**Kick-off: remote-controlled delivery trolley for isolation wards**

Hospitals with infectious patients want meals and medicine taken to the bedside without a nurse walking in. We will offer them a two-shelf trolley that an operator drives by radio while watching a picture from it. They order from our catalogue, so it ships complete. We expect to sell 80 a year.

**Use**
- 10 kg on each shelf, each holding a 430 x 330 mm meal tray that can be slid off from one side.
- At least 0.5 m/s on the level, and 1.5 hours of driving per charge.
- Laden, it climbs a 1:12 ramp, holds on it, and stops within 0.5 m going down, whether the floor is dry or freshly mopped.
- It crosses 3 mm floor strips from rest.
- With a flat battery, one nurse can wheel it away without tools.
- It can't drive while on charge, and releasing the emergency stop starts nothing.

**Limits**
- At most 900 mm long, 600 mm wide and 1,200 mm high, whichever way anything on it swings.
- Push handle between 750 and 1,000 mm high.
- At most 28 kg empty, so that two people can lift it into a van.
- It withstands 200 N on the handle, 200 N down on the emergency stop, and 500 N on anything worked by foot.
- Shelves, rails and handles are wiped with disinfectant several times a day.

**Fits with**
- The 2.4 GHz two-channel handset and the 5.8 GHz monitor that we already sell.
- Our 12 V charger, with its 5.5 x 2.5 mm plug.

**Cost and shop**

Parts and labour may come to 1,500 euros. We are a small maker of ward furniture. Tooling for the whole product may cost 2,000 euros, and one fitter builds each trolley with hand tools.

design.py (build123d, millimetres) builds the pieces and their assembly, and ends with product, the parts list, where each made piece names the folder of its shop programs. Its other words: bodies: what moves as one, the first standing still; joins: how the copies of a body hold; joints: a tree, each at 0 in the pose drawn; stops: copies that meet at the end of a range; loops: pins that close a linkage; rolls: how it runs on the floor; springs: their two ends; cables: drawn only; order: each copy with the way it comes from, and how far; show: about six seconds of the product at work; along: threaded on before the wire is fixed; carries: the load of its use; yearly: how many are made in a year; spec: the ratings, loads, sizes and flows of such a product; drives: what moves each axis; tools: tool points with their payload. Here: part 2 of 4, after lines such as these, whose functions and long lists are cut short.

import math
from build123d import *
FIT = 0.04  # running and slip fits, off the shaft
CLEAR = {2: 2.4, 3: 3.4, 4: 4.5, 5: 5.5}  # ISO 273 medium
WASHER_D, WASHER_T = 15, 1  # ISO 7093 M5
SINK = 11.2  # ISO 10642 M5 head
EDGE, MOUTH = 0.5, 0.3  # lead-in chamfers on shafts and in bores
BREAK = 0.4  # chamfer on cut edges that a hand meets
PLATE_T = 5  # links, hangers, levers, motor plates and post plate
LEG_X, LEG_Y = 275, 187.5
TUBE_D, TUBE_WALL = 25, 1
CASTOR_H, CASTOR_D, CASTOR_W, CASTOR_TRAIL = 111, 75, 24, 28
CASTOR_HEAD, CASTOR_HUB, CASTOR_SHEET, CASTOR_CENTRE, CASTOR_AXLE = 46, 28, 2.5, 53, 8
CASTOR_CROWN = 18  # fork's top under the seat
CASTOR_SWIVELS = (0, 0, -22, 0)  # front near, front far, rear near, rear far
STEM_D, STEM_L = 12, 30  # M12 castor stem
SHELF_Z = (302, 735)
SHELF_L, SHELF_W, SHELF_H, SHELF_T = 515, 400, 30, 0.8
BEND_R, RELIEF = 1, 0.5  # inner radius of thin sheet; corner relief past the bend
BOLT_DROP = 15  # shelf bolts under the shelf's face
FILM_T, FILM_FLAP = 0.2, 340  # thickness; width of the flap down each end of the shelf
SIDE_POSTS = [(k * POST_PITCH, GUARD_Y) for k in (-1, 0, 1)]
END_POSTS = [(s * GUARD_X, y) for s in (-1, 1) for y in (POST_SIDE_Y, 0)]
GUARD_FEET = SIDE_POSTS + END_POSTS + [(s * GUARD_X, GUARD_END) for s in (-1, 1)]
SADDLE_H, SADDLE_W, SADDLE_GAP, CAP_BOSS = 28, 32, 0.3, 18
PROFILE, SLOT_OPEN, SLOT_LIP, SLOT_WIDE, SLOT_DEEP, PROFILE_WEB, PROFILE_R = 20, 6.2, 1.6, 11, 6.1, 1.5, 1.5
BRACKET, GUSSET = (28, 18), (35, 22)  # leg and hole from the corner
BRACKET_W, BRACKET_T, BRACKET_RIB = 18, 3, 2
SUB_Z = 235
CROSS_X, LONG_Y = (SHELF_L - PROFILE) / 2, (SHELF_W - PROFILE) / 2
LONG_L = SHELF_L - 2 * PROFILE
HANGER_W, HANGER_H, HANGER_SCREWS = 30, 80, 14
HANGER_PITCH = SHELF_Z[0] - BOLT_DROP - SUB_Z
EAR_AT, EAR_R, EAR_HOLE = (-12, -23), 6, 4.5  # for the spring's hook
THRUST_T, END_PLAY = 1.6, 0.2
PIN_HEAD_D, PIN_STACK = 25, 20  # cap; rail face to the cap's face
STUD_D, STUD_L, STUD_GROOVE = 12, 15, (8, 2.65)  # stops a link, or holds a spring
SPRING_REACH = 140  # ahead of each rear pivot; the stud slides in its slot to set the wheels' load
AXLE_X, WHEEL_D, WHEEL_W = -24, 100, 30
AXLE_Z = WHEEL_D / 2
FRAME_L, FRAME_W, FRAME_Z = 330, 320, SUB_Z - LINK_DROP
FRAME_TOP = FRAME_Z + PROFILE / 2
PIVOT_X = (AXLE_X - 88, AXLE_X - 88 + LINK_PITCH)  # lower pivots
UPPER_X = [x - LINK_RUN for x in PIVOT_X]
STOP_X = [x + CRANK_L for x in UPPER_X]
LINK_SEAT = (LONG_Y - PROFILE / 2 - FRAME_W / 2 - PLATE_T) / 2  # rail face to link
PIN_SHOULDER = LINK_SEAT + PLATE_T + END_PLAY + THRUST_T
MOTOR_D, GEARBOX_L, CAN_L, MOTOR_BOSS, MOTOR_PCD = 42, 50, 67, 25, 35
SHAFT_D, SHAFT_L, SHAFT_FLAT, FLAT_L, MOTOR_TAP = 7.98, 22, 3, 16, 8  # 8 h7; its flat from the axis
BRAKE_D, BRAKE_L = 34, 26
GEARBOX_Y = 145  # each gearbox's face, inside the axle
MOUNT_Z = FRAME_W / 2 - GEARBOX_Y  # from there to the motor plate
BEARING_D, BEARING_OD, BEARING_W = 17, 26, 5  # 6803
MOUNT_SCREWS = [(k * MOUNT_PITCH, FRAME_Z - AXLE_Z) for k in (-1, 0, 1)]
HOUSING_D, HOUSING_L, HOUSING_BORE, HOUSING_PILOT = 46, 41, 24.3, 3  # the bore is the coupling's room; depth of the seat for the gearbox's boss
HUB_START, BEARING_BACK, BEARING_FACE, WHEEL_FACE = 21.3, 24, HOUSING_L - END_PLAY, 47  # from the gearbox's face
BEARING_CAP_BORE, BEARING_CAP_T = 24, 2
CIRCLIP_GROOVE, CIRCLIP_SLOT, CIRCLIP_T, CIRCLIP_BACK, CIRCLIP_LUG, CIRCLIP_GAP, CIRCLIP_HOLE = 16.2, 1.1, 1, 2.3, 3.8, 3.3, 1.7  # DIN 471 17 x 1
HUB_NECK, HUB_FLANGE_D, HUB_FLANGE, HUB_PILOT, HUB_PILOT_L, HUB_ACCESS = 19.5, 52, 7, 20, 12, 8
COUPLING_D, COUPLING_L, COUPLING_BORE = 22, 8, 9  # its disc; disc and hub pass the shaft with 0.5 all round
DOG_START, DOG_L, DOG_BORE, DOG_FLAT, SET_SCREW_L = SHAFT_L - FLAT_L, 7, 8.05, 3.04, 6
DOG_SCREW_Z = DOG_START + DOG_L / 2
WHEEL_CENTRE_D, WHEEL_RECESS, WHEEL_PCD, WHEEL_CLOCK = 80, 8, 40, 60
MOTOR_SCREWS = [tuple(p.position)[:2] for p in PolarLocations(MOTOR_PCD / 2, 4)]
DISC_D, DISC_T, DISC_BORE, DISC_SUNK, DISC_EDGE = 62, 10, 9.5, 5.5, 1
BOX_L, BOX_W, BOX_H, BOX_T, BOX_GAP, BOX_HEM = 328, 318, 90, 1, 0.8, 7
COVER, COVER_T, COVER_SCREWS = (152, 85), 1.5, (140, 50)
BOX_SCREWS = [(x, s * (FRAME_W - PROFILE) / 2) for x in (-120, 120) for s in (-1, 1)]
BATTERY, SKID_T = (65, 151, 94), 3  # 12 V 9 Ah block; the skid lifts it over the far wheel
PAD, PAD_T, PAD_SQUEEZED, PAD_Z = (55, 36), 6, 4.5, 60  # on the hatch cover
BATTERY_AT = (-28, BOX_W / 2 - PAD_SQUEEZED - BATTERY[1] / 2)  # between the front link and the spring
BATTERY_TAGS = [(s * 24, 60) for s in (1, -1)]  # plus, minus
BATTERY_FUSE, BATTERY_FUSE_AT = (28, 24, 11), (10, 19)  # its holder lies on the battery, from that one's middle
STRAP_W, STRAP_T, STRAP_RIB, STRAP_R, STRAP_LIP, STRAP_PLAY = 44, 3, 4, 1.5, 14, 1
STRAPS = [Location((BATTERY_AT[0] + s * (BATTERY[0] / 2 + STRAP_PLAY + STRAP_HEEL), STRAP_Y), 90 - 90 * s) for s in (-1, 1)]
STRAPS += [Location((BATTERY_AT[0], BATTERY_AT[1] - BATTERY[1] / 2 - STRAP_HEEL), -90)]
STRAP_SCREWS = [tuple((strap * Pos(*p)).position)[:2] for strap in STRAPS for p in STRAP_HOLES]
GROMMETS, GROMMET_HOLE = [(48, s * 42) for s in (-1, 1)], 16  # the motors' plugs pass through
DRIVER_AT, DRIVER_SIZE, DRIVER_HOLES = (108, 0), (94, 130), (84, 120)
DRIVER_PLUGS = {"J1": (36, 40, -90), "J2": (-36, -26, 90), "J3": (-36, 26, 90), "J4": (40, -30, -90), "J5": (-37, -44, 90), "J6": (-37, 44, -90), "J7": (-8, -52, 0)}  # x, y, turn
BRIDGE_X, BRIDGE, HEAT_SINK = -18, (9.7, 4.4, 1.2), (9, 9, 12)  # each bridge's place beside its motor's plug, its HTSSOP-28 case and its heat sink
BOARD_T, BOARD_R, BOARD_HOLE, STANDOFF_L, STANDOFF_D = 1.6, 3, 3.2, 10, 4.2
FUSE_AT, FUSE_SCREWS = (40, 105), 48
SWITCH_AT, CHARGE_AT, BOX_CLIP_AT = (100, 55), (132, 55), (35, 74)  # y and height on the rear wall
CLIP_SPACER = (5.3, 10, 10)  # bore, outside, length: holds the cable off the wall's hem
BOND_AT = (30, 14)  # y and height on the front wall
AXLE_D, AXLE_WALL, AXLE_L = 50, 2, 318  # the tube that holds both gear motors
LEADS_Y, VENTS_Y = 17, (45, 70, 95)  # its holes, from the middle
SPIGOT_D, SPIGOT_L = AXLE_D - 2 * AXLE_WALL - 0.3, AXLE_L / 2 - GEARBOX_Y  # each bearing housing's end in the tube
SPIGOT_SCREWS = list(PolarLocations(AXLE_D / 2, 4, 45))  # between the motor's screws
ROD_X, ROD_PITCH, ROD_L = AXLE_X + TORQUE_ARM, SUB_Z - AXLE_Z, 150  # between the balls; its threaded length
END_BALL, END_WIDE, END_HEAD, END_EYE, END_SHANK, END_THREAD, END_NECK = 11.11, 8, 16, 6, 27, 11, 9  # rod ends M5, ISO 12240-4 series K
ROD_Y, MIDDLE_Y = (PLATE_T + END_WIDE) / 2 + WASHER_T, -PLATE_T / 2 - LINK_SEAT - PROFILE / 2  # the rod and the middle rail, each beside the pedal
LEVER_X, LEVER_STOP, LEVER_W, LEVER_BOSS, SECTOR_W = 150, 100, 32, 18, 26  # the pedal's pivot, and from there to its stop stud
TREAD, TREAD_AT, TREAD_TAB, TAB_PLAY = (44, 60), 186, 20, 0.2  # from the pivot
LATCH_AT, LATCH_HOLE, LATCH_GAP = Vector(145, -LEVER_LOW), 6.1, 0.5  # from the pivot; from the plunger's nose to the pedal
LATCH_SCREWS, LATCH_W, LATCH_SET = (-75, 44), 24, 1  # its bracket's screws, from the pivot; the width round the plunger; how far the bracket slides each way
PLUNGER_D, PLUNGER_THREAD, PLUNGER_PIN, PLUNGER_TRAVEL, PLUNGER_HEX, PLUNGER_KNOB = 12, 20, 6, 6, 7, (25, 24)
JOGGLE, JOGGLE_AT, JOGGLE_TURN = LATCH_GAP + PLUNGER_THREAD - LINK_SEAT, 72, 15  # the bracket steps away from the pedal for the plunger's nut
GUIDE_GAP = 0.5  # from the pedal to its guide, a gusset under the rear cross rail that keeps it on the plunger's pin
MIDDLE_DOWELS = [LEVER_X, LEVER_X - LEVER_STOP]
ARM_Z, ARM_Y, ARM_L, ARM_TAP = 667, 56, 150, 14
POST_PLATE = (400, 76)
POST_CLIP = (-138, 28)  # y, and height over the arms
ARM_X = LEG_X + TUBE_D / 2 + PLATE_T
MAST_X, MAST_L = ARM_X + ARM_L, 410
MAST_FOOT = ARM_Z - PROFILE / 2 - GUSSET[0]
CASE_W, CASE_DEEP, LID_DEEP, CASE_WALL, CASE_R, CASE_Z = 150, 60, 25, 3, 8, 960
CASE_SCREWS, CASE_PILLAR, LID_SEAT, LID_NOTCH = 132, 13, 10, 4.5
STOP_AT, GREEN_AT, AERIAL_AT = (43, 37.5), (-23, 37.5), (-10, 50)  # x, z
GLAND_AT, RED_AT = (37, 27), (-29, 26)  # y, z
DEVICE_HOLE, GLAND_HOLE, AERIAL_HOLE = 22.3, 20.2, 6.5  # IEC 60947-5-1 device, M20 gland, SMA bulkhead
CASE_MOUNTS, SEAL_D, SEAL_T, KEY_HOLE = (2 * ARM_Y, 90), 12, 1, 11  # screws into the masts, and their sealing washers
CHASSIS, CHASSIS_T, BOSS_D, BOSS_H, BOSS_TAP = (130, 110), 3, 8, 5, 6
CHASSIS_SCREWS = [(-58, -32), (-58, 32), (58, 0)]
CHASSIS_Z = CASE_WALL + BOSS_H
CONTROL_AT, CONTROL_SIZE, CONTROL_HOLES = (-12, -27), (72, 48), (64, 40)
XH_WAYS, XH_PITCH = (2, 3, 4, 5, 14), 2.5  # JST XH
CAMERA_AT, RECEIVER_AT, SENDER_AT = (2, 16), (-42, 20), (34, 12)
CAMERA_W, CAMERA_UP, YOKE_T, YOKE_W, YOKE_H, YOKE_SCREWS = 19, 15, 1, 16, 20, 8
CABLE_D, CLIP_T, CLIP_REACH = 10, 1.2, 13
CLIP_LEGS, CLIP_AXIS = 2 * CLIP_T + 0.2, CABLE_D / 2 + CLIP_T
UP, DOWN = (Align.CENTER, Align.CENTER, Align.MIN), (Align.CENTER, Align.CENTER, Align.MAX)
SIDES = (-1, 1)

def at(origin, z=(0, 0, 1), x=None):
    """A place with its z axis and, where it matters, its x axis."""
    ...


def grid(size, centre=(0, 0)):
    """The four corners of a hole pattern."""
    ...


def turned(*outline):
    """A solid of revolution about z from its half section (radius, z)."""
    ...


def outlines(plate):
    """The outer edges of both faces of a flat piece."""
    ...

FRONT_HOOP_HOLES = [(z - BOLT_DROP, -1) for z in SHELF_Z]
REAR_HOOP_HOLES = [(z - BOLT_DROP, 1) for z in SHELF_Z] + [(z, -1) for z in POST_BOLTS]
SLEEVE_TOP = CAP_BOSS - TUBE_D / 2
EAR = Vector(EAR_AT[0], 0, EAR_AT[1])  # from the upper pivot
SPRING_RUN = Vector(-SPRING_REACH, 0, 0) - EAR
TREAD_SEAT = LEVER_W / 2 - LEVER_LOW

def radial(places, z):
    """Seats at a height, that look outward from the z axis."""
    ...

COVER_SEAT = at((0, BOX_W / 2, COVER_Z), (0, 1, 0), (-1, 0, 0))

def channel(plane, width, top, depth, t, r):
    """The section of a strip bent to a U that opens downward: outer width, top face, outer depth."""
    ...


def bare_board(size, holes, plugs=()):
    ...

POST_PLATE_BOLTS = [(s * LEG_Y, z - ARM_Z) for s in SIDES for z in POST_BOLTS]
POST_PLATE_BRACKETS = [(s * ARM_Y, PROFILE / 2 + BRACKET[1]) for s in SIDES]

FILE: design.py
def make_post_plate():
    """Its top face looks forward; x runs toward the near side."""
    with BuildPart() as plate:
        with BuildSketch():
            RectangleRounded(*POST_PLATE, 2)
        extrude(amount=PLATE_T)
        chamfer(outlines(plate), BREAK)
        with Locations(*POST_PLATE_BOLTS):
            Hole(CLEAR[5] / 2)
        with Locations(*POST_PLATE_BRACKETS, (-POST_CLIP[0], POST_CLIP[1])):
            Hole(5 / 2)  # M5
        with Locations(*[(s * ARM_Y, 0, PLATE_T) for s in SIDES]):
            CounterSinkHole(CLEAR[5] / 2, SINK / 2, counter_sink_angle=90)
    return plate.part


YOKE_HOLES = [(CAMERA_AT[0], CAMERA_AT[1] + s * YOKE_SCREWS / 2) for s in SIDES]


def make_mounting_plate():
    with BuildPart() as plate:
        with BuildSketch():
            RectangleRounded(*CHASSIS, 3)
        extrude(amount=CHASSIS_T)
        with Locations(*CHASSIS_SCREWS):
            Hole(CLEAR[3] / 2)
        with Locations(*grid(CASE_MOUNTS)):
            Hole(KEY_HOLE / 2)  # over the screws that hold the box
        with Locations(*grid(CONTROL_HOLES, CONTROL_AT)):
            Hole(STANDOFF_D / 2)
        with Locations(*YOKE_HOLES):
            Hole(3 / 2)  # M3
    return plate.part


def make_camera_yoke():
    with BuildPart() as yoke:
        extrude(channel(Plane((0, 0, 0), (1, 0, 0), (0, 1, 0)), CAMERA_W + 2 * YOKE_T, 0, YOKE_H, YOKE_T, BEND_R), amount=YOKE_W / 2, both=True)
        with Locations(*[(0, s * YOKE_SCREWS / 2) for s in SIDES]):
            Hole(CLEAR[3] / 2)
        with Locations(at((0, 0, CAMERA_UP), (1, 0, 0))):
            Hole(CLEAR[2] / 2)
    return yoke.part


def make_control_board():
    return bare_board(CONTROL_SIZE, CONTROL_HOLES)


# ================= Bought units =================

def hexagon(flats, z, height, bore=0):
    with BuildPart() as nut:
        with BuildSketch(Plane.XY.offset(z)):
            RegularPolygon(flats / 2, 6, major_radius=False)
            if bore:
                Circle(bore / 2, mode=Mode.SUBTRACT)
        extrude(amount=height)
    return nut.part


def make_castor_head():
    """Seats under the leg at z = 0."""
    with BuildPart() as head:
        Cylinder(STEM_D / 2, STEM_L, align=UP)
        chamfer(head.edges().group_by(Axis.Z)[-1], 1)
        add(hexagon(21, -7, 7))
        with BuildSketch(Plane.XZ):  # ball race cover and riveted king pin
            with BuildLine():
                low = 0.3 - CASTOR_CROWN
                under = -CASTOR_CROWN - CASTOR_SHEET - 0.3
                RadiusArc((14, -7), (17, -10.5), 4)
                RadiusArc((17, -10.5), (CASTOR_HEAD / 2, low), 7)
                Polyline((CASTOR_HEAD / 2, low), (6, low), (6, under), (9, under), (9, under - 2), (0, under - 2), (0, -7), (14, -7))
            make_face()
        revolve(axis=Axis.Z)
    return head.part


CASTOR_AXIS = at((CASTOR_TRAIL, 0, CASTOR_D / 2 - CASTOR_H), (0, 1, 0))


def make_castor_fork():
    top, axle, wide, back = -CASTOR_CROWN, CASTOR_D / 2 - CASTOR_H, CASTOR_HUB + 2 * CASTOR_SHEET, CASTOR_TRAIL + 3
    with BuildPart() as fork:
        with BuildSketch(Plane.XZ):  # the two legs
            with Locations((-15, top - 12)):
                Rectangle(back + 15, 12, align=Align.MIN)
            with Locations((CASTOR_TRAIL, axle)):
                Circle(9)
            make_hull()
        extrude(amount=wide / 2, both=True)
        with Locations((0, 0, top)):
            Cylinder(CASTOR_HEAD / 2, 11, align=DOWN)  # skirt round the lower race
        with Locations((0, 0, top - CASTOR_SHEET)):
            Cylinder(CASTOR_HEAD / 2 - CASTOR_SHEET, 9, align=DOWN, mode=Mode.SUBTRACT)
            with Locations((-CASTOR_HUB / 2, 0)):
                Box(CASTOR_D, CASTOR_HUB, CASTOR_H, align=(Align.MIN, Align.CENTER, Align.MAX), mode=Mode.SUBTRACT)
        with Locations((0, 0, top)):
            Hole(6.1, CASTOR_SHEET)
        with Locations(CASTOR_AXIS):
            Cylinder(6, wide + 4)
            Cylinder(6, CASTOR_HUB, mode=Mode.SUBTRACT)
            Cylinder(CASTOR_AXLE / 2, CASTOR_HUB)
    return fork.part


def make_castor_tread():
    with BuildPart() as tread:
        with Locations(CASTOR_AXIS):
            Cylinder(CASTOR_D / 2, CASTOR_W)
            fillet(tread.edges().filter_by(GeomType.CIRCLE), 6)
            Hole(CASTOR_CENTRE / 2)
    return tread.part


def make_castor_centre():
    rim, web, hub = CASTOR_CENTRE / 2, 5, CASTOR_HUB / 2 - 0.2
    half = [(CASTOR_AXLE / 2 + 0.1, hub), (11, hub), (11, web), (rim - 8, web), (rim - 6, CASTOR_W / 2), (rim, CASTOR_W / 2)]
    with BuildPart() as centre:
        with Locations(CASTOR_AXIS):
            add(turned(*half, *[(r, -z) for r, z in reversed(half)]))
    return centre.part


def make_wheel_tread():
    with BuildPart() as tread:
        Cylinder(WHEEL_D / 2, WHEEL_W, align=UP)
        fillet(tread.edges().filter_by(GeomType.CIRCLE), 5)
        Hole(WHEEL_CENTRE_D / 2)
    return tread.part


def make_wheel_centre():
    with BuildPart() as centre:
        Cylinder(WHEEL_CENTRE_D / 2, WHEEL_W, align=UP)
        with Locations((0, 0, 0), (0, 0, WHEEL_W)):
            Cylinder(DISC_D / 2 + 0.5, 2 * WHEEL_RECESS, mode=Mode.SUBTRACT)
        Hole(HUB_PILOT / 2)
        with PolarLocations(WHEEL_PCD / 2, 4):
            Hole(CLEAR[5] / 2)
    return centre.part


def make_gearbox():
    with BuildPart() as box:
        Cylinder(MOTOR_D / 2, GEARBOX_L, align=DOWN)
        chamfer(box.edges(), 0.4)
        Cylinder((MOTOR_BOSS - FIT) / 2, 2.5, align=UP)
        with Locations(*MOTOR_SCREWS):
            Hole(4 / 2, MOTOR_TAP)
        Cylinder((SHAFT_D + 3 * FIT) / 2, 2 * MOTOR_TAP, mode=Mode.SUBTRACT)
    return box.part


def motor_can(d, start, length):
    """A closed can behind the gearbox."""
    with BuildPart() as can:
        with Locations((0, 0, start)):
            Cylinder(d / 2, length, align=DOWN)
        fillet(can.edges().group_by(Axis.Z)[0], 0.8)
    return can.part


def make_motor():
    return motor_can(MOTOR_D - 0.2, -GEARBOX_L, CAN_L)


def make_motor_brake():
    return motor_can(BRAKE_D, -GEARBOX_L - CAN_L, BRAKE_L)


def make_motor_shaft():
    with BuildPart() as shaft:
        with Locations((0, 0, SHAFT_L)):
            Cylinder(SHAFT_D / 2, SHAFT_L + MOTOR_TAP, align=DOWN)
        chamfer(shaft.edges().group_by(Axis.Z)[-1], 0.4)
        with Locations((SHAFT_FLAT, 0, SHAFT_L)):
            Box(SHAFT_D, SHAFT_D, FLAT_L, align=(Align.MIN, Align.CENTER, Align.MAX), mode=Mode.SUBTRACT)
    return shaft.part


def ring(bore, outside, width):
    with BuildPart() as part:
        Cylinder(outside / 2, width, align=UP)
        Hole(bore / 2)
    return part.part


def make_circlip():
    inner = CIRCLIP_GROOVE / 2
    with BuildPart() as clip:
        with BuildSketch():
            with Locations((0, 0.2 * CIRCLIP_BACK)):
                Circle(inner + 0.8 * CIRCLIP_BACK)  # it thins toward its lugs
            Rectangle(3 * CIRCLIP_GAP, inner + CIRCLIP_LUG, align=(Align.CENTER, Align.MAX))
            Circle(inner + CIRCLIP_LUG, mode=Mode.INTERSECT)
            Circle(inner, mode=Mode.SUBTRACT)
            Rectangle(CIRCLIP_GAP, 2 * inner, align=(Align.CENTER, Align.MAX), mode=Mode.SUBTRACT)
            with Locations(*[(s * CIRCLIP_GAP, -inner - CIRCLIP_HOLE) for s in SIDES]):
                Circle(CIRCLIP_HOLE / 2, mode=Mode.SUBTRACT)
        extrude(amount=CIRCLIP_T)
    return clip.part


def flanged_bush(bore, outside, length, flange, t):
    """Its flange lies on z = 0."""
    with BuildPart() as bush:
        Cylinder(outside / 2, length - t, align=DOWN)
        chamfer(bush.edges().group_by(Axis.Z)[0], 0.4)
        Cylinder(flange / 2, t, align=UP)
        Hole(bore / 2)
    return bush.part


def make_rod_end():
    """The ball's centre is the origin, its bore runs along y, and the shank points to -z."""
    with BuildPart() as end:
        with Locations(at((0, 0, 0), (0, 1, 0))):
            Cylinder(END_HEAD / 2, END_EYE)
        fillet(end.edges().filter_by(GeomType.CIRCLE), 0.9)
        with Locations((0, 0, -END_SHANK)):
            Cylinder(END_NECK / 2, END_SHANK - (END_BALL + END_HEAD) / 4, align=UP)
            add(hexagon(END_NECK + 0.1, 0, 4))
            Cylinder(5 / 2, END_THREAD, align=UP, mode=Mode.SUBTRACT)  # M5
        Sphere(END_BALL / 2 + 0.03, mode=Mode.SUBTRACT)
    return end.part


def make_rod_end_ball():
    with BuildPart() as ball:
        with Locations(at((0, 0, 0), (0, 1, 0))):
            Sphere(END_BALL / 2)
            Cylinder(END_BALL, END_WIDE, mode=Mode.INTERSECT)
            Hole(5 / 2)
    return ball.part


def make_plunger_body():
    """Its hexagon seats on z = 0, its thread points to -z."""
    with BuildPart() as body:
        Cylinder(PLUNGER_D / 2, PLUNGER_THREAD, align=DOWN)
        chamfer(body.edges().group_by(Axis.Z)[0], 0.9)
        add(hexagon(14, 0, PLUNGER_HEX))
        Hole(PLUNGER_PIN / 2 + 0.03)
    return body.part


def make_plunger_pin():
    """With its knob; drawn out, as its own spring holds it."""
    (r, high), low = (PLUNGER_KNOB[0] / 2, PLUNGER_KNOB[1]), PLUNGER_HEX + 0.3
    with BuildPart() as pin:
        with Locations((0, 0, low)):
            Cylinder((PLUNGER_PIN - FIT) / 2, low + PLUNGER_THREAD + PLUNGER_TRAVEL, align=DOWN)
        chamfer(pin.edges().group_by(Axis.Z)[0], EDGE)
        with BuildSketch(Plane.XZ):
            with BuildLine():
                waist, crown = (0.6 * r, low + 0.4 * high), (r, low + 0.65 * high)
                Polyline((0, low + high), (0, low), (waist[0], low), waist)
                RadiusArc(waist, crown, r)
                RadiusArc(crown, (0, low + high), -1.1 * r)
            make_face()
        revolve(axis=Axis.Z)
    return pin.part


def corner_bracket(leg, hole):
    """Its legs lie along +x and +z."""
    with BuildPart() as bracket:
        with BuildSketch(Plane.XZ):
            Polygon((0, 0), (leg, 0), (leg, BRACKET_T), (BRACKET_T, leg), (0, leg), align=None)
        extrude(amount=BRACKET_W / 2, both=True)
        with Locations((BRACKET_T, 0, BRACKET_T)):
            Box(leg, BRACKET_W - 2 * BRACKET_RIB, leg, align=(Align.MIN, Align.CENTER, Align.MIN), mode=Mode.SUBTRACT)
        with Locations(at((hole, 0, 0)), at((0, 0, hole), (1, 0, 0))):
            Hole(CLEAR[5] / 2)
    return bracket.part


def make_hammer_nut():
    """Drawn turned and tight: its shoulders bear on z = 0, the slot runs along x."""
    with BuildPart() as nut:
        for across, height in ((10, -3.1), (5.8, 1.3)):
            with BuildSketch() as plan:
                Rectangle(5.8, across)
                fillet([v for v in plan.vertices() if v.X * v.Y > 0], 2.6)
            extrude(amount=height)
        add(turned((0, 2), (6, 2), (6, -1.1), (4, -3.1), (0, -3.1)), mode=Mode.INTERSECT)
        Hole(5 / 2)
    return nut.part


def make_slot_nut():
    """For upright slots: its sprung ball keeps it where it is put. Its shoulders bear on z = 0, the slot runs along x."""
    half = [(3, -3.6), (5, -1.6), (5, 0), (2.9, 0), (2.9, 1.2)]
    with BuildPart() as nut:
        with BuildSketch(Plane.YZ.offset(-4.5)):
            Polygon(*half, *[(-y, z) for y, z in reversed(half)], align=None)
        extrude(amount=13)
        with Locations((5.5, 0, SLOT_LIP - SLOT_DEEP)):
            Sphere(1.5, align=UP)
        Hole(5 / 2)
    return nut.part


HEADS = {  # head diameter, head height, key
    "ISO4762": {2: (3.8, 2, 1.5), 4: (7, 4, 3), 5: (8.5, 5, 4)},
    "ISO7380": {3: (5.7, 1.65, 2), 4: (7.6, 2.2, 2.5), 5: (9.5, 2.75, 3)},
    "ISO10642": {5: (SINK, 3.1, 3)},
    "ISO7045": {4: (8, 3.1, 0)},
}


def screw(standard, d, length):
    head, high, key = HEADS[standard][d]
    top = 0 if standard == "ISO10642" else high
    with BuildPart() as part:
        Cylinder(d / 2, length, align=DOWN)
        chamfer(part.edges().group_by(Axis.Z)[0], 0.12 * d)
        if standard == "ISO10642":
            Cone(d / 2, head / 2, high, align=DOWN)
        elif standard == "ISO4762":
            Cylinder(head / 2, high, align=UP)
            chamfer(part.edges().group_by(Axis.Z)[-1], 0.08 * d)
        else:
            rim = (0.15 if key else 0.4) * high
            with BuildSketch(Plane.XZ):
                with BuildLine():
                    Polyline((0.22 * head, high), (0, high), (0, 0), (head / 2, 0), (head / 2, rim))
                    RadiusArc((head / 2, rim), (0.22 * head, high), -0.55 * head)
                make_face()
            revolve(axis=Axis.Z)
        if key:
            add(hexagon(key, top - 0.4 * d, 0.4 * d), mode=Mode.SUBTRACT)
        else:
            with Locations(at((0, 0, top), x=(1, 0, 0)), at((0, 0, top), x=(0, 1, 0))):
                Box(0.5 * head, 0.2 * d, 0.6 * high, align=DOWN, mode=Mode.SUBTRACT)
    return part.part


def stud(d, length, key=0):
    """A threaded rod, or with a key's socket a set screw, from z = 0 down."""
    with BuildPart() as part:
        Cylinder(d / 2, length, align=DOWN)
        chamfer(part.edges().filter_by(GeomType.CIRCLE), 0.12 * d)
        if key:
            add(hexagon(key, -0.6 * d, 0.6 * d), mode=Mode.SUBTRACT)
    return part.part


def hex_bolt(d, length):
    with BuildPart() as bolt:
        Cylinder(d / 2, length, align=DOWN)
        chamfer(bolt.edges().group_by(Axis.Z)[0], 0.12 * d)
        add(hexagon(1.6 * d, 0, 0.7 * d))
    return bolt.part


def lock_nut(d):
    flats, high, whole = {4: (7, 3.2, 5), 5: (8, 4.7, 6.2)}[d]
    with BuildPart() as nut:
        add(hexagon(flats, 0, high))
        Cylinder(0.46 * flats, whole, align=UP)
        Hole(d / 2)
    return nut.part


def make_battery():
    with BuildPart() as battery:
        Box(*BATTERY, align=UP)
        fillet(battery.edges().filter_by(Axis.Z), 3)
        fillet(battery.edges().group_by(Axis.Z)[-1], 1.5)
        with Locations(*[(x, y, BATTERY[2]) for x, y in BATTERY_TAGS]):  # 6.3 tabs, pointing to -y
            with Locations((0, 7, 0)):
                Box(6.3, 0.8, 3.4, align=UP)
            with Locations((0, 2, 3)):
                Box(6.3, 10, 0.8)
    return battery.part


def make_receptacle():
    """An insulated 6.3 push-on receptacle; the tab enters from +y."""
    with BuildPart() as boot:
        Box(9.5, 10, 5)
        fillet(boot.edges().filter_by(Axis.Y), 1.5)
        with Locations(at((0, -5, 0), (0, -1, 0))):
            Cylinder(2.5, 10, align=UP)
        with Locations((0, 1, 0)):
            Box(6.3, 8, 0.76, mode=Mode.SUBTRACT)
    return boot.part


def make_terminal_boot():
    """A soft hood over the plus receptacle and the whole of its tab; it grips the receptacle's sides."""
    with BuildPart() as boot:
        with Locations((0, -3, -3)):
            Box(13, 27, 7.5, align=UP)
            fillet(boot.edges().group_by(Axis.Z)[-1] + boot.edges().filter_by(Axis.Z), 2)
            Box(9.3, 24, 5.5, align=UP, mode=Mode.SUBTRACT)
            Box(4, 27, 5, align=(Align.CENTER, Align.MAX, Align.MIN), mode=Mode.SUBTRACT)  # for the lead
    return boot.part


def make_battery_fuse():
    """A closed in-line holder, lying on its side: the leads run along y through its +x end, and its cap pulls off toward -x."""
    with BuildPart() as holder:
        Box(*BATTERY_FUSE, align=UP)
        fillet(holder.edges().filter_by(Axis.X), 2.5)
        with Locations((0, 0, BATTERY_FUSE[2])):
            Box(1, BATTERY_FUSE[1], 1, mode=Mode.SUBTRACT)  # the cap's seam
    return holder.part


FUSE_BLOCK, FUSE_TAB_Z = (34, 30, 20), 12
FUSE_TABS = [(0, -1), (8, 1), (-8, 1)]  # x and side: the common input, the 20 A fuse's output, the 3 A fuse's
SWITCH_DEEP, SWITCH_TABS, CHARGE_DEEP, CHARGE_TAGS = 20, 19, 18.5, 4  # behind the panel, and from one tab or tag to the next


def make_fuse_block():
    with BuildPart() as block:
        with BuildSketch():
            SlotCenterToCenter(FUSE_SCREWS, 12)
        extrude(amount=3)
        Box(*FUSE_BLOCK, align=UP)
        with Locations((0, 0, FUSE_BLOCK[2])):
            with GridLocations(16, 0, 2, 1):
                Box(5, 19, 9, align=UP)  # ATO fuses
        with Locations(*[(x, s * (FUSE_BLOCK[1] / 2 + 4), FUSE_TAB_Z) for x, s in FUSE_TABS]):
            Box(6.3, 8, 0.8)
        with GridLocations(FUSE_SCREWS, 0, 2, 1):
            Hole(CLEAR[4] / 2)
    return block.part


def make_main_switch():
    """Its case seats behind the panel at z = 0; drawn on."""
    with BuildPart() as switch:
        Box(29, 17.5, SWITCH_DEEP, align=DOWN)
        Cylinder(6, 12, align=UP)
        with Locations(Location((0, 0, 9), (0, 10, 0))):
            Cone(2, 2.6, 17, align=UP)
        with Locations(*[(s * SWITCH_TABS / 2, 0, -SWITCH_DEEP) for s in SIDES]):
            Box(0.8, 6.3, 8, align=DOWN)
    return switch.part


def make_charge_socket():
    with BuildPart() as socket:
        Cylinder(6, 14, align=DOWN)
        Cylinder(6.9, 2, align=UP)
        with Locations((0, 0, 2)):
            Hole(6.3 / 2, 10)
            Cylinder(2.5 / 2, 10, align=DOWN)
        with Locations(*[(0, k * CHARGE_TAGS, -CHARGE_DEEP) for k in (-1, 0, 1)]):  # sleeve, pin, and the contact that a plug lifts off the sleeve
            Box(2.2, 0.4, 4.5, align=UP)
    return socket.part


def make_bridge_chip():
    with BuildPart() as chip:
        Box(*BRIDGE, align=UP)
        Box(BRIDGE[0] - 0.9, BRIDGE[1] + 2, 0.2, align=UP)
    return chip.part


def make_heat_sink():
    with BuildPart() as sink:
        Box(*HEAT_SINK, align=UP)
        with Locations((0, 0, 2)):
            with GridLocations(0, 2.05, 1, 4):
                Box(HEAT_SINK[0], 1.25, HEAT_SINK[2], align=UP, mode=Mode.SUBTRACT)
    return sink.part


def make_grommet():
    """A snap bush: its head lies on the sheet at z = 0, and four slit fingers catch under it."""
    r = GROMMET_HOLE / 2
    with BuildPart() as grommet:
        add(turned((r - 1, 1.6), (r + 1.2, 1.6), (r + 1.2, 0), (r, 0), (r, -BOX_T), (r + 0.4, -BOX_T), (r - 0.3, -8), (r - 1, -8)))
        fillet(grommet.edges().group_by(Axis.Z)[-1], 0.6)
        with PolarLocations(0, 2, angular_range=180):
            Box(2 * GROMMET_HOLE, 1.2, 8, align=DOWN, mode=Mode.SUBTRACT)
    return grommet.part


def make_axle_grommet():
    """Rubber, drawn as it follows the axle tube's wall; it looks toward +x."""
    lip, outside, inside = 1.5, AXLE_D / 2, AXLE_D / 2 - AXLE_WALL
    with BuildPart() as wall:
        Cylinder(outside, 2 * GROMMET_HOLE)
        Hole(inside)
        with Locations(at((0, 0, 0), (1, 0, 0))):
            Hole(GROMMET_HOLE / 2)
    with BuildPart() as grommet:
        Cylinder(outside + lip, 2 * GROMMET_HOLE)
        Hole(inside - lip)
        with Locations(at((0, 0, 0), (1, 0, 0))):
            Cylinder(GROMMET_HOLE / 2 + 2.5, AXLE_D, align=UP, mode=Mode.INTERSECT)
            Hole(GROMMET_HOLE / 2 - 2)
        add(wall.part, mode=Mode.SUBTRACT)
    return grommet.part

def make_p_clip():
    """Its screw stands on z; the cable runs along y at -x."""
    with BuildPart() as clip:
        with BuildSketch(Plane.XZ):
            with Locations((-CLIP_REACH, CLIP_AXIS)):
                Circle(CLIP_AXIS)
            with Locations((-CLIP_REACH, 0)):
                Rectangle(CLIP_REACH + 5, CLIP_LEGS, align=Align.MIN)
            with Locations((-CLIP_REACH, CLIP_AXIS)):
                Circle(CABLE_D / 2, mode=Mode.SUBTRACT)
        extrude(amount=5, both=True)
        Hole(5.3 / 2)
    return clip.part


def make_ring_terminal():
    with BuildPart() as terminal:
        with BuildSketch():
            Circle(4)
            Rectangle(9, 3, align=(Align.MIN, Align.CENTER))
            Circle(4.3 / 2, mode=Mode.SUBTRACT)
        extrude(amount=0.8)
        with Locations(at((7, 0, 2.2), (1, 0, 0))):
            Cylinder(2.1, 10, align=UP)
    return terminal.part


PLUGS = {"XT60": (15.8, 8.2, 16, 24), "XT30": (10.2, 5.2, 10, 15), **{f"XH{n}": (n * XH_PITCH + 2.4, 5.75, 7, 10) for n in XH_WAYS}}  # length, width, socket's height, mated height


def plug_nose(kind):
    """The keyed outline that plug and socket share."""
    length, width = PLUGS[kind][:2]
    with BuildSketch() as nose:
        Rectangle(length - 1.6, width - 1.6)
        chamfer(nose.vertices().group_by(Axis.X)[0] if kind.startswith("XT") else nose.vertices().group_by(Axis.Y)[0], width / 5)
    return nose.sketch


def board_socket(kind):
    length, width, high, _ = PLUGS[kind]
    with BuildPart() as socket:
        Box(length, width, high, align=UP)
        extrude(Pos(0, 0, high / 3) * plug_nose(kind), amount=high, mode=Mode.SUBTRACT)
    return socket.part


def cable_plug(kind):
    length, width, high, mated = PLUGS[kind]
    with BuildPart() as plug:
        extrude(Pos(0, 0, high / 3) * plug_nose(kind), amount=2 * high / 3)
        with Locations((0, 0, high)):
            Box(length, width, mated - high, align=UP)
    return plug.part


def case_shell(depth, back):
    """Walls and corner pillars from z = 0, closed at z = 0 (back) or at the far end."""
    with BuildPart() as shell:
        with BuildSketch():
            RectangleRounded(CASE_W, CASE_W, CASE_R)
        extrude(amount=depth)
        fillet(shell.edges().group_by(Axis.Z)[0 if back else -1], 2)
        with BuildSketch(Plane.XY.offset(CASE_WALL if back else 0)):
            Rectangle(CASE_W - 2 * CASE_WALL, CASE_W - 2 * CASE_WALL)
            with GridLocations(CASE_SCREWS + CASE_PILLAR, CASE_SCREWS + CASE_PILLAR, 2, 2):
                RectangleRounded(2 * CASE_PILLAR, 2 * CASE_PILLAR, CASE_PILLAR / 2, mode=Mode.SUBTRACT)
        extrude(amount=depth - CASE_WALL, mode=Mode.SUBTRACT)
    return shell.part


def gasket_line():
    """The seal runs inside the lid's screws."""
    with BuildSketch() as line:
        for inset, mode in ((0.7, Mode.ADD), (2.3, Mode.SUBTRACT)):
            with BuildSketch(mode=mode):
                Rectangle(CASE_W - 2 * inset, CASE_W - 2 * inset)
                corner = CASE_PILLAR - CASE_WALL + inset
                with GridLocations(CASE_SCREWS + CASE_PILLAR, CASE_SCREWS + CASE_PILLAR, 2, 2):
                    RectangleRounded(2 * corner, 2 * corner, corner - CASE_PILLAR / 2, mode=Mode.SUBTRACT)
    return line.sketch


def on_top(place):
    return at((place[0], CASE_W / 2, place[1]), (0, 1, 0), (1, 0, 0))


def on_side(place):
    return at((CASE_W / 2, *place), (1, 0, 0), (0, 1, 0))


AERIAL_SEAT = at((AERIAL_AT[0], -CASE_W / 2, AERIAL_AT[1]), (0, -1, 0), (-1, 0, 0))


def make_case():
    with BuildPart() as case:
        add(case_shell(CASE_DEEP, True))
        with Locations(*[(x, y, CASE_DEEP) for x, y in grid((CASE_SCREWS, CASE_SCREWS))]):
            Hole(4 / 2, 14)
        with Locations(*[(x, y, CHASSIS_Z) for x, y in CHASSIS_SCREWS]):
            Cylinder(BOSS_D / 2, BOSS_H, align=DOWN)
            Hole(3 / 2, BOSS_TAP)  # blind M3 inserts
        with Locations(*[(x, y, CASE_WALL) for x, y in grid(CASE_MOUNTS)]):
            Hole(CLEAR[5] / 2, CASE_WALL)
        for seat, d in ((on_top(STOP_AT), DEVICE_HOLE), (on_top(GREEN_AT), DEVICE_HOLE), (on_side(RED_AT), DEVICE_HOLE), (on_side(GLAND_AT), GLAND_HOLE), (AERIAL_SEAT, AERIAL_HOLE)):
            with Locations(seat):
                Hole(d / 2, CASE_WALL)
    return case.part


def make_lid():
    with BuildPart() as lid:
        add(case_shell(LID_DEEP, False))
        with BuildSketch(Plane.XY.offset(LID_SEAT)):  # each corner is stepped down to its screw
            with GridLocations(CASE_W, CASE_W, 2, 2):
                RectangleRounded(*2 * [CASE_W - CASE_SCREWS + 2 * LID_NOTCH], LID_NOTCH)
        extrude(amount=LID_DEEP, mode=Mode.SUBTRACT)
        with GridLocations(CASE_SCREWS, CASE_SCREWS, 2, 2):
            Hole(CLEAR[4] / 2)
        extrude(gasket_line(), amount=1.6, mode=Mode.SUBTRACT)
    return lid.part


def make_lid_gasket():
    with BuildPart() as gasket:  # drawn free: the box's rim squeezes it by a fifth
        extrude(Pos(0, 0, -0.4) * gasket_line(), amount=2)
    return gasket.part


def make_seal_rubber():
    with BuildPart() as rubber:  # drawn free: the screw squeezes it by a fifth
        with Locations((0, 0, SEAL_T)):
            Cylinder(SEAL_D / 2, 1.25 * SEAL_T, align=DOWN)
        Hole(4.8 / 2)
    return rubber.part


STOP_COLLAR, STOP_TRAVEL, STOP_TOP, STOP_THREAD, STOP_DEEP = 15, 5, 37, 13, 47


def make_stop_body():
    with BuildPart() as body:
        Cylinder(16, STOP_COLLAR, align=UP)
        Cylinder(11, STOP_THREAD, align=DOWN)
        with Locations((0, 0, STOP_COLLAR)):
            Hole(9.1, STOP_COLLAR)
    return body.part


def make_stop_head():
    skirt, under = STOP_COLLAR - 1, STOP_COLLAR + STOP_TRAVEL
    with BuildPart() as head:
        add(turned((0, STOP_TRAVEL + 1), (9, STOP_TRAVEL + 1), (9, under), (16.3, under), (16.3, skirt), (18, skirt), (18.5, STOP_TOP - 10), (20, STOP_TOP - 9), (20, STOP_TOP), (0, STOP_TOP)))
        fillet(head.edges().group_by(Axis.Z)[-1], 4)
    return head.part


def make_stop_contacts():
    with BuildPart() as contacts:
        with Locations((0, 0, -STOP_THREAD)):
            Box(29.5, 29.5, 6, align=DOWN)
            fillet(contacts.edges().filter_by(Axis.Z), 2)
            Box(9.7, 38, STOP_DEEP - STOP_THREAD, align=DOWN)
        with Locations(*[(0, s * 14, -STOP_DEEP) for s in SIDES]):
            Cylinder(3.2, 2, align=UP, mode=Mode.SUBTRACT)  # terminal screws
    return contacts.part


def make_device_nut():
    with BuildPart() as nut:
        Cylinder(14.5, 5, align=DOWN)
        with PolarLocations(15, 12):
            Hole(1.5)
        Hole(11)
    return nut.part


LAMP_DEEP = 42
GREEN_BEZEL, RED_BEZEL = 9, 4
LENS_SPIGOT = turned((0, -4), (8, -4), (8.6, -2.5), (8, -2.5), (8, 0), (0, 0))  # snaps into the bezel


def lamp_body(bezel):
    with BuildPart() as body:
        Cylinder(14.5, bezel, align=UP)
        Cylinder(11, LAMP_DEEP, align=DOWN)
        with Locations(*[(s * 12, 0, -LAMP_DEEP) for s in SIDES]):
            Box(22, 13.6, 9, align=UP, mode=Mode.SUBTRACT)  # a bay for each terminal
        with Locations(*[(s * 6, 0, 9 - LAMP_DEEP) for s in SIDES]):
            Cylinder(3.2, 4, align=DOWN)
        with Locations((0, 0, bezel)):
            add(LENS_SPIGOT, mode=Mode.SUBTRACT)
    return body.part


def lamp_lens(bezel):
    with BuildPart() as lens:
        with Locations((0, 0, bezel)):
            Cylinder(14.5, 10, align=UP)
            fillet(lens.edges().group_by(Axis.Z)[-1], 2.5)
            add(LENS_SPIGOT)
    return lens.part


GLAND_H, GLAND_THREAD, GLAND_FLANGE = 27, 10, (30, 2.5)


def make_gland():
    with BuildPart() as gland:
        Cylinder(GLAND_FLANGE[0] / 2, GLAND_FLANGE[1], align=UP)
        add(hexagon(25, 0, 6.5))
        add(hexagon(23, 7.5, 10))
        add(turned((0, -GLAND_THREAD), (10, -GLAND_THREAD), (10, 17), (11.4, 17), (11, 22), (8, GLAND_H), (0, GLAND_H)))
        Hole(CABLE_D / 2 + 0.1)
    return gland.part


def make_aerial():
    """SMA bulkhead with a folded stub aerial; the panel's outer face is z = 0."""
    with BuildPart() as aerial:
        Cylinder(6.35 / 2, 9, align=DOWN)
        Cylinder(4.5, 18, align=UP)
        with Locations((0, 0, 18)):
            Sphere(4.6)
        with Locations(Location((0, 0, 18), (0, 100, 0))):
            Cone(4, 3, 52, align=UP)
    return aerial.part


def make_camera():
    """Its tilt axis is x; it looks along +z."""
    with BuildPart() as camera:
        Box(CAMERA_W, CAMERA_W, 12)
        fillet(camera.edges().filter_by(Axis.Z), 2)
        Cylinder(6, 14, align=UP)
        with Locations((0, 0, 14)):
            Cylinder(7, 4, align=UP)
        with Locations(*[at((s * CAMERA_W / 2, 0, 0), (s, 0, 0)) for s in SIDES]):
            Hole(1, 4.5)
    return camera.part


RECEIVER, SENDER = (22, 40, 12), (22, 28, 8)


def radio_unit(size):
    with BuildPart() as unit:
        Box(*size, align=UP)
        fillet(unit.edges().filter_by(Axis.Z), 2)
        chamfer(unit.edges().group_by(Axis.Z)[-1], 0.8)
    return unit.part


# ================= Where every copy stands =================

COPIES = {}  # piece: [(place, role, body)]
SLOT_SCREWS = {}  # role: its screw and its nut


def stand(piece, places, role="", body="trolley"):
    """Enters copies of a piece; body is one name for all, or a name for each."""
    places = list(places)
    COPIES.setdefault(piece, []).extend(zip(places, [role] * len(places), [body] * len(places) if isinstance(body, str) else body))


def slot_screws(piece, seats, grip, role, body="trolley", nut="Hammer nut"):
    """A screw and its nut at each seat: a point on a profile's face, z outward, x along the slot."""
    SLOT_SCREWS[role] = piece, nut
    stand(nut, [seat * Pos(0, 0, -SLOT_LIP) for seat in seats], role, body)
    stand(piece, [seat * Pos(0, 0, grip) for seat in seats], role, body)


def bracket_seats(places, hole):
    return [place * leg for place in places for leg in (at((hole, 0, 0), (0, 0, 1), (1, 0, 0)), at((0, 0, hole), (1, 0, 0), (0, 0, 1)))]


def point(place, *local):
    return (place * Pos(*local)).position


def way_of(place, way):
    return (point(place, *way) - place.position).normalized()


X, Y, Z = Vector(1, 0, 0), Vector(0, 1, 0), Vector(0, 0, 1)
FLIP = Rot(180, 0, 0)
CORNERS = [(i, k) for i in SIDES for k in SIDES]
CORNER_NAMES = [f"{end} {side}" for end in ("front", "rear") for side in ("near", "far")]
LEVELS = ("lower", "upper")

# Hoops, castors and shelves
stand("Front hoop", [Pos(-LEG_X, 0, 0)])
stand("Rear hoop", [Pos(LEG_X, 0, 0)])
for i, holes in zip(SIDES, (FRONT_HOOP_HOLES, REAR_HOOP_HOLES)):
    for (z, side), role in zip(holes, (*LEVELS, "post", "post")):
        stand("Leg sleeve", [at((i * LEG_X + side * TUBE_D / 2, k * LEG_Y, z), side * X) for k in SIDES], role)
CASTORS = [Pos(i * LEG_X, k * LEG_Y, CASTOR_H) * Rot(0, 0, swivel) for (i, k), swivel in zip(CORNERS, CASTOR_SWIVELS)]
for castor, corner in zip(CASTORS, CORNER_NAMES):
    stand("Castor insert", [castor], corner.split()[0])
    for part, body in (("head", "trolley"), ("fork", f"{corner} fork"), ("centre", f"{corner} castor wheel"), ("tread", f"{corner} castor wheel")):
        stand(f"Castor {part}", [castor], corner, body)
for level, z in zip(LEVELS, SHELF_Z):
    stand("Shelf", [Pos(0, 0, z)], level)
    stand("Shelf film", [Pos(0, 0, z)], level)
    stand("Guard rail", [Pos(0, 0, z + FILM_T)], level)
    stand("Rail post", [at((*p, z + FILM_T), Z, X) for p in SIDE_POSTS] + [at((*p, z + FILM_T), Z, Y) for p in END_POSTS], level)
    stand("Button screw M4x10", [at((*p, z - SHELF_T), -Z) for p in GUARD_FEET], level)
    stand("Tie rail", [at((0, k * LEG_Y, z - BOLT_DROP), X, k * Y) for k in SIDES], level)
    stand("Leg cap", [at((i * LEG_X, k * LEG_Y, z - BOLT_DROP), Z, i * X) for i, k in CORNERS], level)
    bosses = [at((i * (LEG_X + CAP_BOSS), k * LEG_Y, z - BOLT_DROP), i * X) for i, k in CORNERS]
    stand("Large washer", bosses, level)
    stand("Button screw M5x50", [boss * Pos(0, 0, WASHER_T) for boss in bosses], level)
for (i, k), corner in zip(CORNERS, CORNER_NAMES):
    stand("Shelf block", [at((i * LEG_X, k * LEG_Y, SHELF_Z[1] - BOLT_DROP), Z, -i * X)], corner)
    stand("Shelf packer", [at((i * SHELF_L / 2, k * LEG_Y, SHELF_Z[1] - BOLT_DROP), i * X, Y)], corner)

# Subframe
stand("Cross rail", [at((i * CROSS_X, 0, SUB_Z), Y, X) for i in SIDES])
for k, side in zip(SIDES, ("near", "far")):
    stand("Long rail", [at((0, k * LONG_Y, SUB_Z), X, -k * Y)], side)
    stand("Button screw M5x12", [at((-LONG_L / 2 - SLOT_LIP, k * LONG_Y, SUB_Z), -X)], side)  # its head lies in the front cross rail's slot
INNER_Y = LONG_Y - PROFILE / 2
stand("Middle rail", [at((0, MIDDLE_Y, SUB_Z), X, Y)])
SUB_BRACKETS = [at((LONG_L / 2, k * INNER_Y, SUB_Z), -k * Y, -X) for k in SIDES]
SUB_BRACKETS += [at((i * LONG_L / 2, MIDDLE_Y + k * PROFILE / 2, SUB_Z), k * Y, -i * X) for i, k in CORNERS]
stand("Corner bracket", SUB_BRACKETS, "subframe")
slot_screws("Button screw M5x8", bracket_seats(SUB_BRACKETS, BRACKET[1]), BRACKET_T, "subframe")
stand("Hanger", [at((i * SHELF_L / 2, k * LEG_Y, SUB_Z + HANGER_PITCH), i * X, i * Y) for i, k in CORNERS])
slot_screws("Countersunk screw M5x10", [at((i * SHELF_L / 2, k * LEG_Y + s * HANGER_SCREWS / 2, SUB_Z), i * X, Y) for i, k in CORNERS for s in SIDES], PLATE_T, "hangers")
LEVER_PIVOT, LEVER_STUD = [at((x, MIDDLE_Y + PROFILE / 2, SUB_Z), Y, X) for x in MIDDLE_DOWELS]
STOP_STUDS = [at((x, k * INNER_Y, SUB_Z), -k * Y, X) for x in STOP_X for k in SIDES] + [LEVER_STUD]
SPRING_STUDS = [at((UPPER_X[1] - SPRING_REACH, k * INNER_Y, SUB_Z), -k * Y, X) for k in SIDES]
stand("Rail stud", STOP_STUDS + SPRING_STUDS)
slot_screws("Button screw M5x25", STOP_STUDS, STUD_L, "stop studs")
slot_screws("Button screw M5x20", SPRING_STUDS, STUD_L, "spring studs")
SUB_CLIP = at((CROSS_X, -95, SUB_Z + PROFILE / 2), Z, Y)
stand("P-clip", [SUB_CLIP * Rot(0, 0, 90)], "subframe")
slot_screws("Button screw M5x8", [SUB_CLIP], CLIP_LEGS, "clip")

# Links and their pivots
LINKS = [f"{corner} link" for corner in CORNER_NAMES]
UPPER_PIVOTS = [at((x, k * INNER_Y, SUB_Z), -k * Y, X) for x in UPPER_X for k in SIDES]
LOWER_PIVOTS = [at((x, k * FRAME_W / 2, FRAME_Z), k * Y, X) for x in PIVOT_X for k in SIDES]
LINK_Y = FRAME_W / 2 + LINK_SEAT + PLATE_T / 2
for pivot, link, k in zip(UPPER_PIVOTS, LINKS, SIDES * 2):
    stand("Link", [at((pivot.position.X, k * LINK_Y + PLATE_T / 2, SUB_Z), -Y, X)], link, link)
for level, seats, body, levers in (("upper", [*UPPER_PIVOTS, LEVER_PIVOT], "trolley", [*LINKS, "lift pedal"]), ("lower", LOWER_PIVOTS, "module", LINKS)):
    for seat, link in zip(seats, levers):
        stand("Link bush", [seat * Pos(0, 0, LINK_SEAT) * FLIP], link, link)
    stand("Pivot spacer", seats, level, body)
    stand("Thrust washer", [seat * Pos(0, 0, PIN_SHOULDER - THRUST_T) for seat in seats], level, body)
    stand("Pivot pin", [seat * Pos(0, 0, PIN_STACK) for seat in seats], level, body)
    slot_screws("Countersunk screw M5x30", seats, PIN_STACK, level, body)
SPRING_SEATS = [at(Vector(UPPER_X[1], k * LINK_Y, SUB_Z) + EAR + SPRING_RUN.normalized() * EAR_HOLE / 2, SPRING_RUN, Y) for k in SIDES]
stand("Link spring", SPRING_SEATS)

# Lift pedal, its latch, and the torque rod
LEVER = at((LEVER_X, PLATE_T / 2, SUB_Z), -Y, X)
stand("Lift pedal", [LEVER], body="lift pedal")
stand("Pedal tread", [Pos(LEVER_X + TREAD_AT, 0, SUB_Z + TREAD_SEAT)], body="lift pedal")
LATCH = LEVER * Pos(0, 0, LINK_SEAT)
PLUNGER = LATCH * at((LATCH_AT.X, LATCH_AT.Y, JOGGLE + PLATE_T), Z, Y)
stand("Latch bracket", [LATCH])
slot_screws("Countersunk screw M5x10", [LEVER_PIVOT * Pos(x, 0) for x in LATCH_SCREWS], PLATE_T, "latch")
stand("Plunger body", [PLUNGER])
stand("Plunger pin", [PLUNGER], body="latch pin")
stand("Plunger nut", [PLUNGER * Pos(0, 0, -PLATE_T) * FLIP])
GUIDE = at((CROSS_X, PLATE_T / 2 + GUIDE_GAP, SUB_Z - PROFILE / 2), -Z, Y)
stand("Gusset", [GUIDE], "pedal guide")
slot_screws("Button screw M5x8", bracket_seats([GUIDE], GUSSET[1])[::2], BRACKET_T, "pedal guide")
ROD_ENDS = [at((ROD_X, ROD_Y, z), s * Z, X) for z, s in zip((AXLE_Z, SUB_Z), SIDES)]
stand("Torque rod", [Pos(ROD_X, ROD_Y, AXLE_Z + (ROD_PITCH + ROD_L) / 2)], body="torque rod")
for end, role, body, way in zip(ROD_ENDS, ("rod foot", "rod top"), ("axle", "lift pedal"), (1, -1)):
    stand("Jam nut", [end * Pos(0, 0, -END_SHANK) * FLIP], role, "torque rod")
    stand("Rod end", [end], role, "torque rod")
    stand("Rod end ball", [end], role, body)
    stand("Washer", [at((ROD_X, PLATE_T / 2, end.position.Z), Y, X)], role, body)
    for piece, s in (("Button screw M5x25", way), ("Lock nut M5", -way)):
        stand(piece, [at((ROD_X, ROD_Y + END_WIDE / 2 if s > 0 else -PLATE_T / 2, end.position.Z), s * Y, X)], role, body)

# Lower frame
FRAME = Pos(AXLE_X, 0, FRAME_Z)
stand("Frame side", [FRAME * at((0, k * (FRAME_W - PROFILE) / 2, 0), X, k * Y) for k in SIDES], body="module")
stand("Frame end", [FRAME * at((i * (FRAME_L - PROFILE) / 2, 0, 0), Y, i * X) for i in SIDES], body="module")
stand("Battery rail", [FRAME * at((BATTERY_AT[0], 0, 0), Y, X)], body="module")
FRAME_BRACKETS = [FRAME * at((i * (FRAME_L / 2 - PROFILE), k * (FRAME_W / 2 - PROFILE), 0), -k * Y, -i * X) for i, k in CORNERS]
FRAME_BRACKETS += [FRAME * at((BATTERY_AT[0] + k * PROFILE / 2, k * (FRAME_W / 2 - PROFILE), 0), -k * Y, k * X) for k in SIDES]
stand("Corner bracket", FRAME_BRACKETS, "frame", "module")
slot_screws("Button screw M5x8", bracket_seats(FRAME_BRACKETS, BRACKET[1]), BRACKET_T, "frame", "module")

# Axle and drives: z points outward from each gearbox's face
WHEELS = ("near wheel", "far wheel")
AXLE = at((AXLE_X, 0, AXLE_Z), Y, X)
DRIVES = [at((AXLE_X, k * GEARBOX_Y, AXLE_Z), k * Y, -k * X) for k in SIDES]
stand("Axle tube", [AXLE], body="axle")
stand("Axle arm", [at((AXLE_X, PLATE_T / 2, AXLE_Z), -Y, X)], body="axle")
stand("Axle grommet", [AXLE * Pos(0, 0, k * LEADS_Y) for k in SIDES], body="axle")
for drive, wheel in zip(DRIVES, WHEELS):
    for piece in ("Gearbox", "Motor", "Motor brake", "Bearing housing"):
        stand(piece, [drive], wheel, "axle")
    stand("Button screw M4x10", [drive * seat for seat in radial(SPIGOT_SCREWS, SPIGOT_L / 2)], wheel, "axle")
    plate = drive * Pos(0, 0, MOUNT_Z)
    stand("Motor plate", [plate], wheel, "module")
    stand("Axle bush", [plate * Pos(0, 0, PLATE_T)], wheel, "module")
    slot_screws("Button screw M5x10", [plate * Pos(*p) for p in MOUNT_SCREWS[::2]], PLATE_T, "motor plates", "module")
    slot_screws("Button screw M5x16", [plate * Pos(*MOUNT_SCREWS[1])], PLATE_T, "motor dowels", "module")
    stand("Bearing cap", [drive * Pos(0, 0, HOUSING_L)], wheel, "axle")
    stand("Cap screw M4x50", [drive * Pos(*p, HOUSING_L + BEARING_CAP_T) for p in MOTOR_SCREWS], wheel, "axle")
    for role, z in ((f"{wheel} outboard", BEARING_FACE - BEARING_W), (f"{wheel} inboard", BEARING_BACK)):
        stand("Bearing outer ring", [drive * Pos(0, 0, z)], role, "axle")
        stand("Bearing inner ring", [drive * Pos(0, 0, z)], role, wheel)
    stand("Bearing spacer", [drive * Pos(0, 0, BEARING_BACK + BEARING_W)], wheel, wheel)
    stand("Circlip", [drive * Pos(0, 0, BEARING_BACK - CIRCLIP_T)], wheel, wheel)
    for piece in ("Motor shaft", "Drive dog", "Wheel hub"):
        stand(piece, [drive], wheel, wheel)
    stand("Set screw M4x6", [drive * at((-SHAFT_D / 2 - SET_SCREW_L, 0, DOG_SCREW_Z), -X)], wheel, wheel)
    stand("Coupling disc", [drive * Pos(0, 0, (DOG_START + DOG_L + HUB_START - COUPLING_L) / 2)], wheel, wheel)
    rim = drive * Pos(0, 0, WHEEL_FACE) * Rot(0, 0, WHEEL_CLOCK)
    disc = rim * Pos(0, 0, WHEEL_W - WHEEL_RECESS)
    stand("Wheel centre", [rim], wheel, wheel)
    stand("Wheel tread", [rim], wheel, wheel)
    stand("Hub disc", [disc], wheel, wheel)
    stand("Cap screw M5x25", [disc * Pos(0, 0, DISC_T - DISC_SUNK) * hole for hole in PolarLocations(WHEEL_PCD / 2, 4)], wheel, wheel)

# Drive box and what it holds
BOX = Pos(AXLE_X, 0, FRAME_TOP)
INSIDE = BOX * Pos(0, 0, BOX_T)
DRIVER = BOX * Pos(*DRIVER_AT, STANDOFF_L)
FUSES = INSIDE * Pos(*FUSE_AT)
SWITCH, CHARGE, BOX_CLIP = [BOX * at((BOX_L / 2, *p), X, Y) for p in (SWITCH_AT, CHARGE_AT, BOX_CLIP_AT)]
BOX_CLIP = BOX_CLIP * Pos(0, 0, -BOX_T - CLIP_SPACER[2]) * FLIP
BOND = BOX * at((-BOX_L / 2, *BOND_AT), -X, Z)
SKID = INSIDE * Pos(*BATTERY_AT)
TAGS = [SKID * Pos(x, y, SKID_T + BATTERY[2] + 3) for x, y in BATTERY_TAGS]
FUSE_HOLDER = SKID * Pos(*BATTERY_FUSE_AT, SKID_T + BATTERY[2])
FUSE_IN, MAIN_OUT, CHARGE_OUT = [FUSES * at((x, s * (FUSE_BLOCK[1] / 2 + 5), FUSE_TAB_Z), Z, -s * X) for x, s in FUSE_TABS]
SWITCH_OUT, SWITCH_IN = [SWITCH * at((s * SWITCH_TABS / 2, 0, -BOX_T - SWITCH_DEEP - 5), X, Y) for s in SIDES]
stand("Drive box", [BOX], body="module")
slot_screws("Button screw M5x6", [BOX * Pos(*p) for p in BOX_SCREWS], BOX_T, "box", "module")
HATCH = BOX * COVER_SEAT
stand("Hatch cover", [HATCH], body="module")
stand("Standoff", [HATCH * Pos(*p) * FLIP for p in grid(COVER_SCREWS)], "hatch", "module")
stand("Button screw M3x8", [HATCH * Pos(*p, COVER_T) for p in grid(COVER_SCREWS)], "hatch", "module")
stand("Battery pad", [BOX * at((BATTERY_AT[0], BOX_W / 2, PAD_Z), -Y, X)], body="module")
stand("Battery skid", [SKID], body="module")
stand("Battery", [SKID * Pos(0, 0, SKID_T)], body="module")
stand("Plus receptacle", TAGS[:1], body="module")
stand("Terminal boot", TAGS[:1], body="module")
stand("Minus receptacle", TAGS[1:], body="module")
stand("Battery fuse", [FUSE_HOLDER], body="module")
stand("Battery strap", [INSIDE * strap for strap in STRAPS], body="module")
stand("Button screw M4x10", [INSIDE * Pos(*p, STRAP_T) for p in STRAP_SCREWS], "straps", "module")
stand("Lock nut M4", [BOX * Pos(*p) * FLIP for p in STRAP_SCREWS], "straps", "module")
stand("Grommet", [INSIDE * Pos(*p) for p in GROMMETS], body="module")
stand("Standoff", [BOX * Pos(*p) for p in grid(DRIVER_HOLES, DRIVER_AT)], "driver", "module")
stand("Driver board", [DRIVER], body="module")
BRIDGES = [DRIVER * Pos(BRIDGE_X, DRIVER_PLUGS[motor][1], BOARD_T) for motor in ("J2", "J3")]
stand("Bridge chip", BRIDGES, "driver", "module")
stand("Heat sink", [chip * Pos(0, 0, BRIDGE[2]) for chip in BRIDGES], "driver", "module")
stand("Button screw M3x8", [DRIVER * Pos(*p, BOARD_T) for p in grid(DRIVER_HOLES)], "driver", "module")
stand("Fuse block", [FUSES], body="module")
stand("Button screw M4x10", [FUSES * Pos(s * FUSE_SCREWS / 2, 0, 3) for s in SIDES], "fuses", "module")
stand("Lock nut M4", [FUSES * Pos(s * FUSE_SCREWS / 2, 0, -BOX_T) * FLIP for s in SIDES], "fuses", "module")
stand("Main switch", [SWITCH * Pos(0, 0, -BOX_T)], body="module")
stand("Main switch nut", [SWITCH], body="module")
stand("Tab receptacle", [FUSE_IN, MAIN_OUT, CHARGE_OUT], "Fuse block", "module")
stand("Tab receptacle", [SWITCH_IN, SWITCH_OUT], "Main switch", "module")
stand("Charge socket", [CHARGE], body="module")
stand("Charge socket nut", [CHARGE * Pos(0, 0, -BOX_T) * FLIP], body="module")
stand("P-clip", [BOX_CLIP], "box", "module")
stand("Clip spacer", [BOX_CLIP * Pos(0, 0, -CLIP_SPACER[2])], body="module")
stand("Button screw M5x25", [BOX_CLIP * Pos(0, 0, CLIP_LEGS)], "box clip", "module")
stand("Lock nut M5", [BOX_CLIP * Pos(0, 0, -CLIP_SPACER[2] - BOX_T) * FLIP], "box clip", "module")
stand("Ring terminal", [BOND], body="module")
stand("Button screw M4x10", [BOND * Pos(0, 0, 0.8)], "bond", "module")
stand("Lock nut M4", [BOND * Pos(0, 0, -BOX_T) * FLIP], "bond", "module")

# Post
PLATE = at((ARM_X, 0, ARM_Z), -X, -Y)
stand("Post plate", [PLATE])
stand("Hex bolt M5x55", [PLATE * Pos(*p) * FLIP for p in POST_PLATE_BOLTS])
stand("Lock nut M5", [PLATE * Pos(*p, PLATE_T + TUBE_D + SLEEVE_TOP) for p in POST_PLATE_BOLTS], "post")
stand("Arm", [at((ARM_X + ARM_L / 2, k * ARM_Y, ARM_Z), -X, Y) for k in SIDES])
stand("Countersunk screw M5x16", [PLATE * Pos(s * ARM_Y, 0, PLATE_T) for s in SIDES])
ARM_BRACKETS = [at((ARM_X, k * ARM_Y, ARM_Z + PROFILE / 2), Z, X) for k in SIDES]
stand("Corner bracket", ARM_BRACKETS, "arms")
slot_screws("Button screw M5x8", bracket_seats(ARM_BRACKETS, BRACKET[1])[::2], BRACKET_T, "arms")
stand("Button screw M5x8", [seat * Pos(0, 0, BRACKET_T) for seat in bracket_seats(ARM_BRACKETS, BRACKET[1])[1::2]], "arms")
stand("Mast", [Pos(MAST_X + PROFILE / 2, k * ARM_Y, MAST_FOOT + MAST_L / 2) for k in SIDES])
GUSSETS = [at((MAST_X, k * ARM_Y, ARM_Z + s * PROFILE / 2), s * Z, -X) for k in SIDES for s in SIDES]
stand("Gusset", GUSSETS, "post")
slot_screws("Button screw M5x8", bracket_seats(GUSSETS, GUSSET[1])[::2], BRACKET_T, "gussets")
slot_screws("Button screw M5x8", bracket_seats(GUSSETS, GUSSET[1])[1::2], BRACKET_T, "masts", nut="Slot nut")
PLATE_CLIP = PLATE * Pos(-POST_CLIP[0], POST_CLIP[1], PLATE_T) * Rot(0, 0, 180)
stand("P-clip", [PLATE_CLIP], "post")
stand("Button screw M5x8", [PLATE_CLIP * Pos(0, 0, CLIP_LEGS)], "post clip")

# Control box
CASE = at((MAST_X, 0, CASE_Z), -X, -Y)
CHASSIS_FACE = CASE * Pos(0, 0, CHASSIS_Z + CHASSIS_T)
CONTROL = CASE * Pos(*CONTROL_AT, CHASSIS_Z + STANDOFF_L)
STOP, GREEN, RED, GLAND, AERIAL = [CASE * seat for seat in (on_top(STOP_AT), on_top(GREEN_AT), on_side(RED_AT), on_side(GLAND_AT), AERIAL_SEAT)]
YOKE = CHASSIS_FACE * Pos(*CAMERA_AT)
BEHIND = Pos(0, 0, -CASE_WALL)
stand("Control box", [CASE])
MOUNTS = [CASE * Pos(*p) * Rot(0, 0, 90) for p in grid(CASE_MOUNTS)]
stand("Sealing washer rubber", [seat * Pos(0, 0, CASE_WALL) for seat in MOUNTS])
stand("Sealing washer", [seat * Pos(0, 0, CASE_WALL + SEAL_T) for seat in MOUNTS])
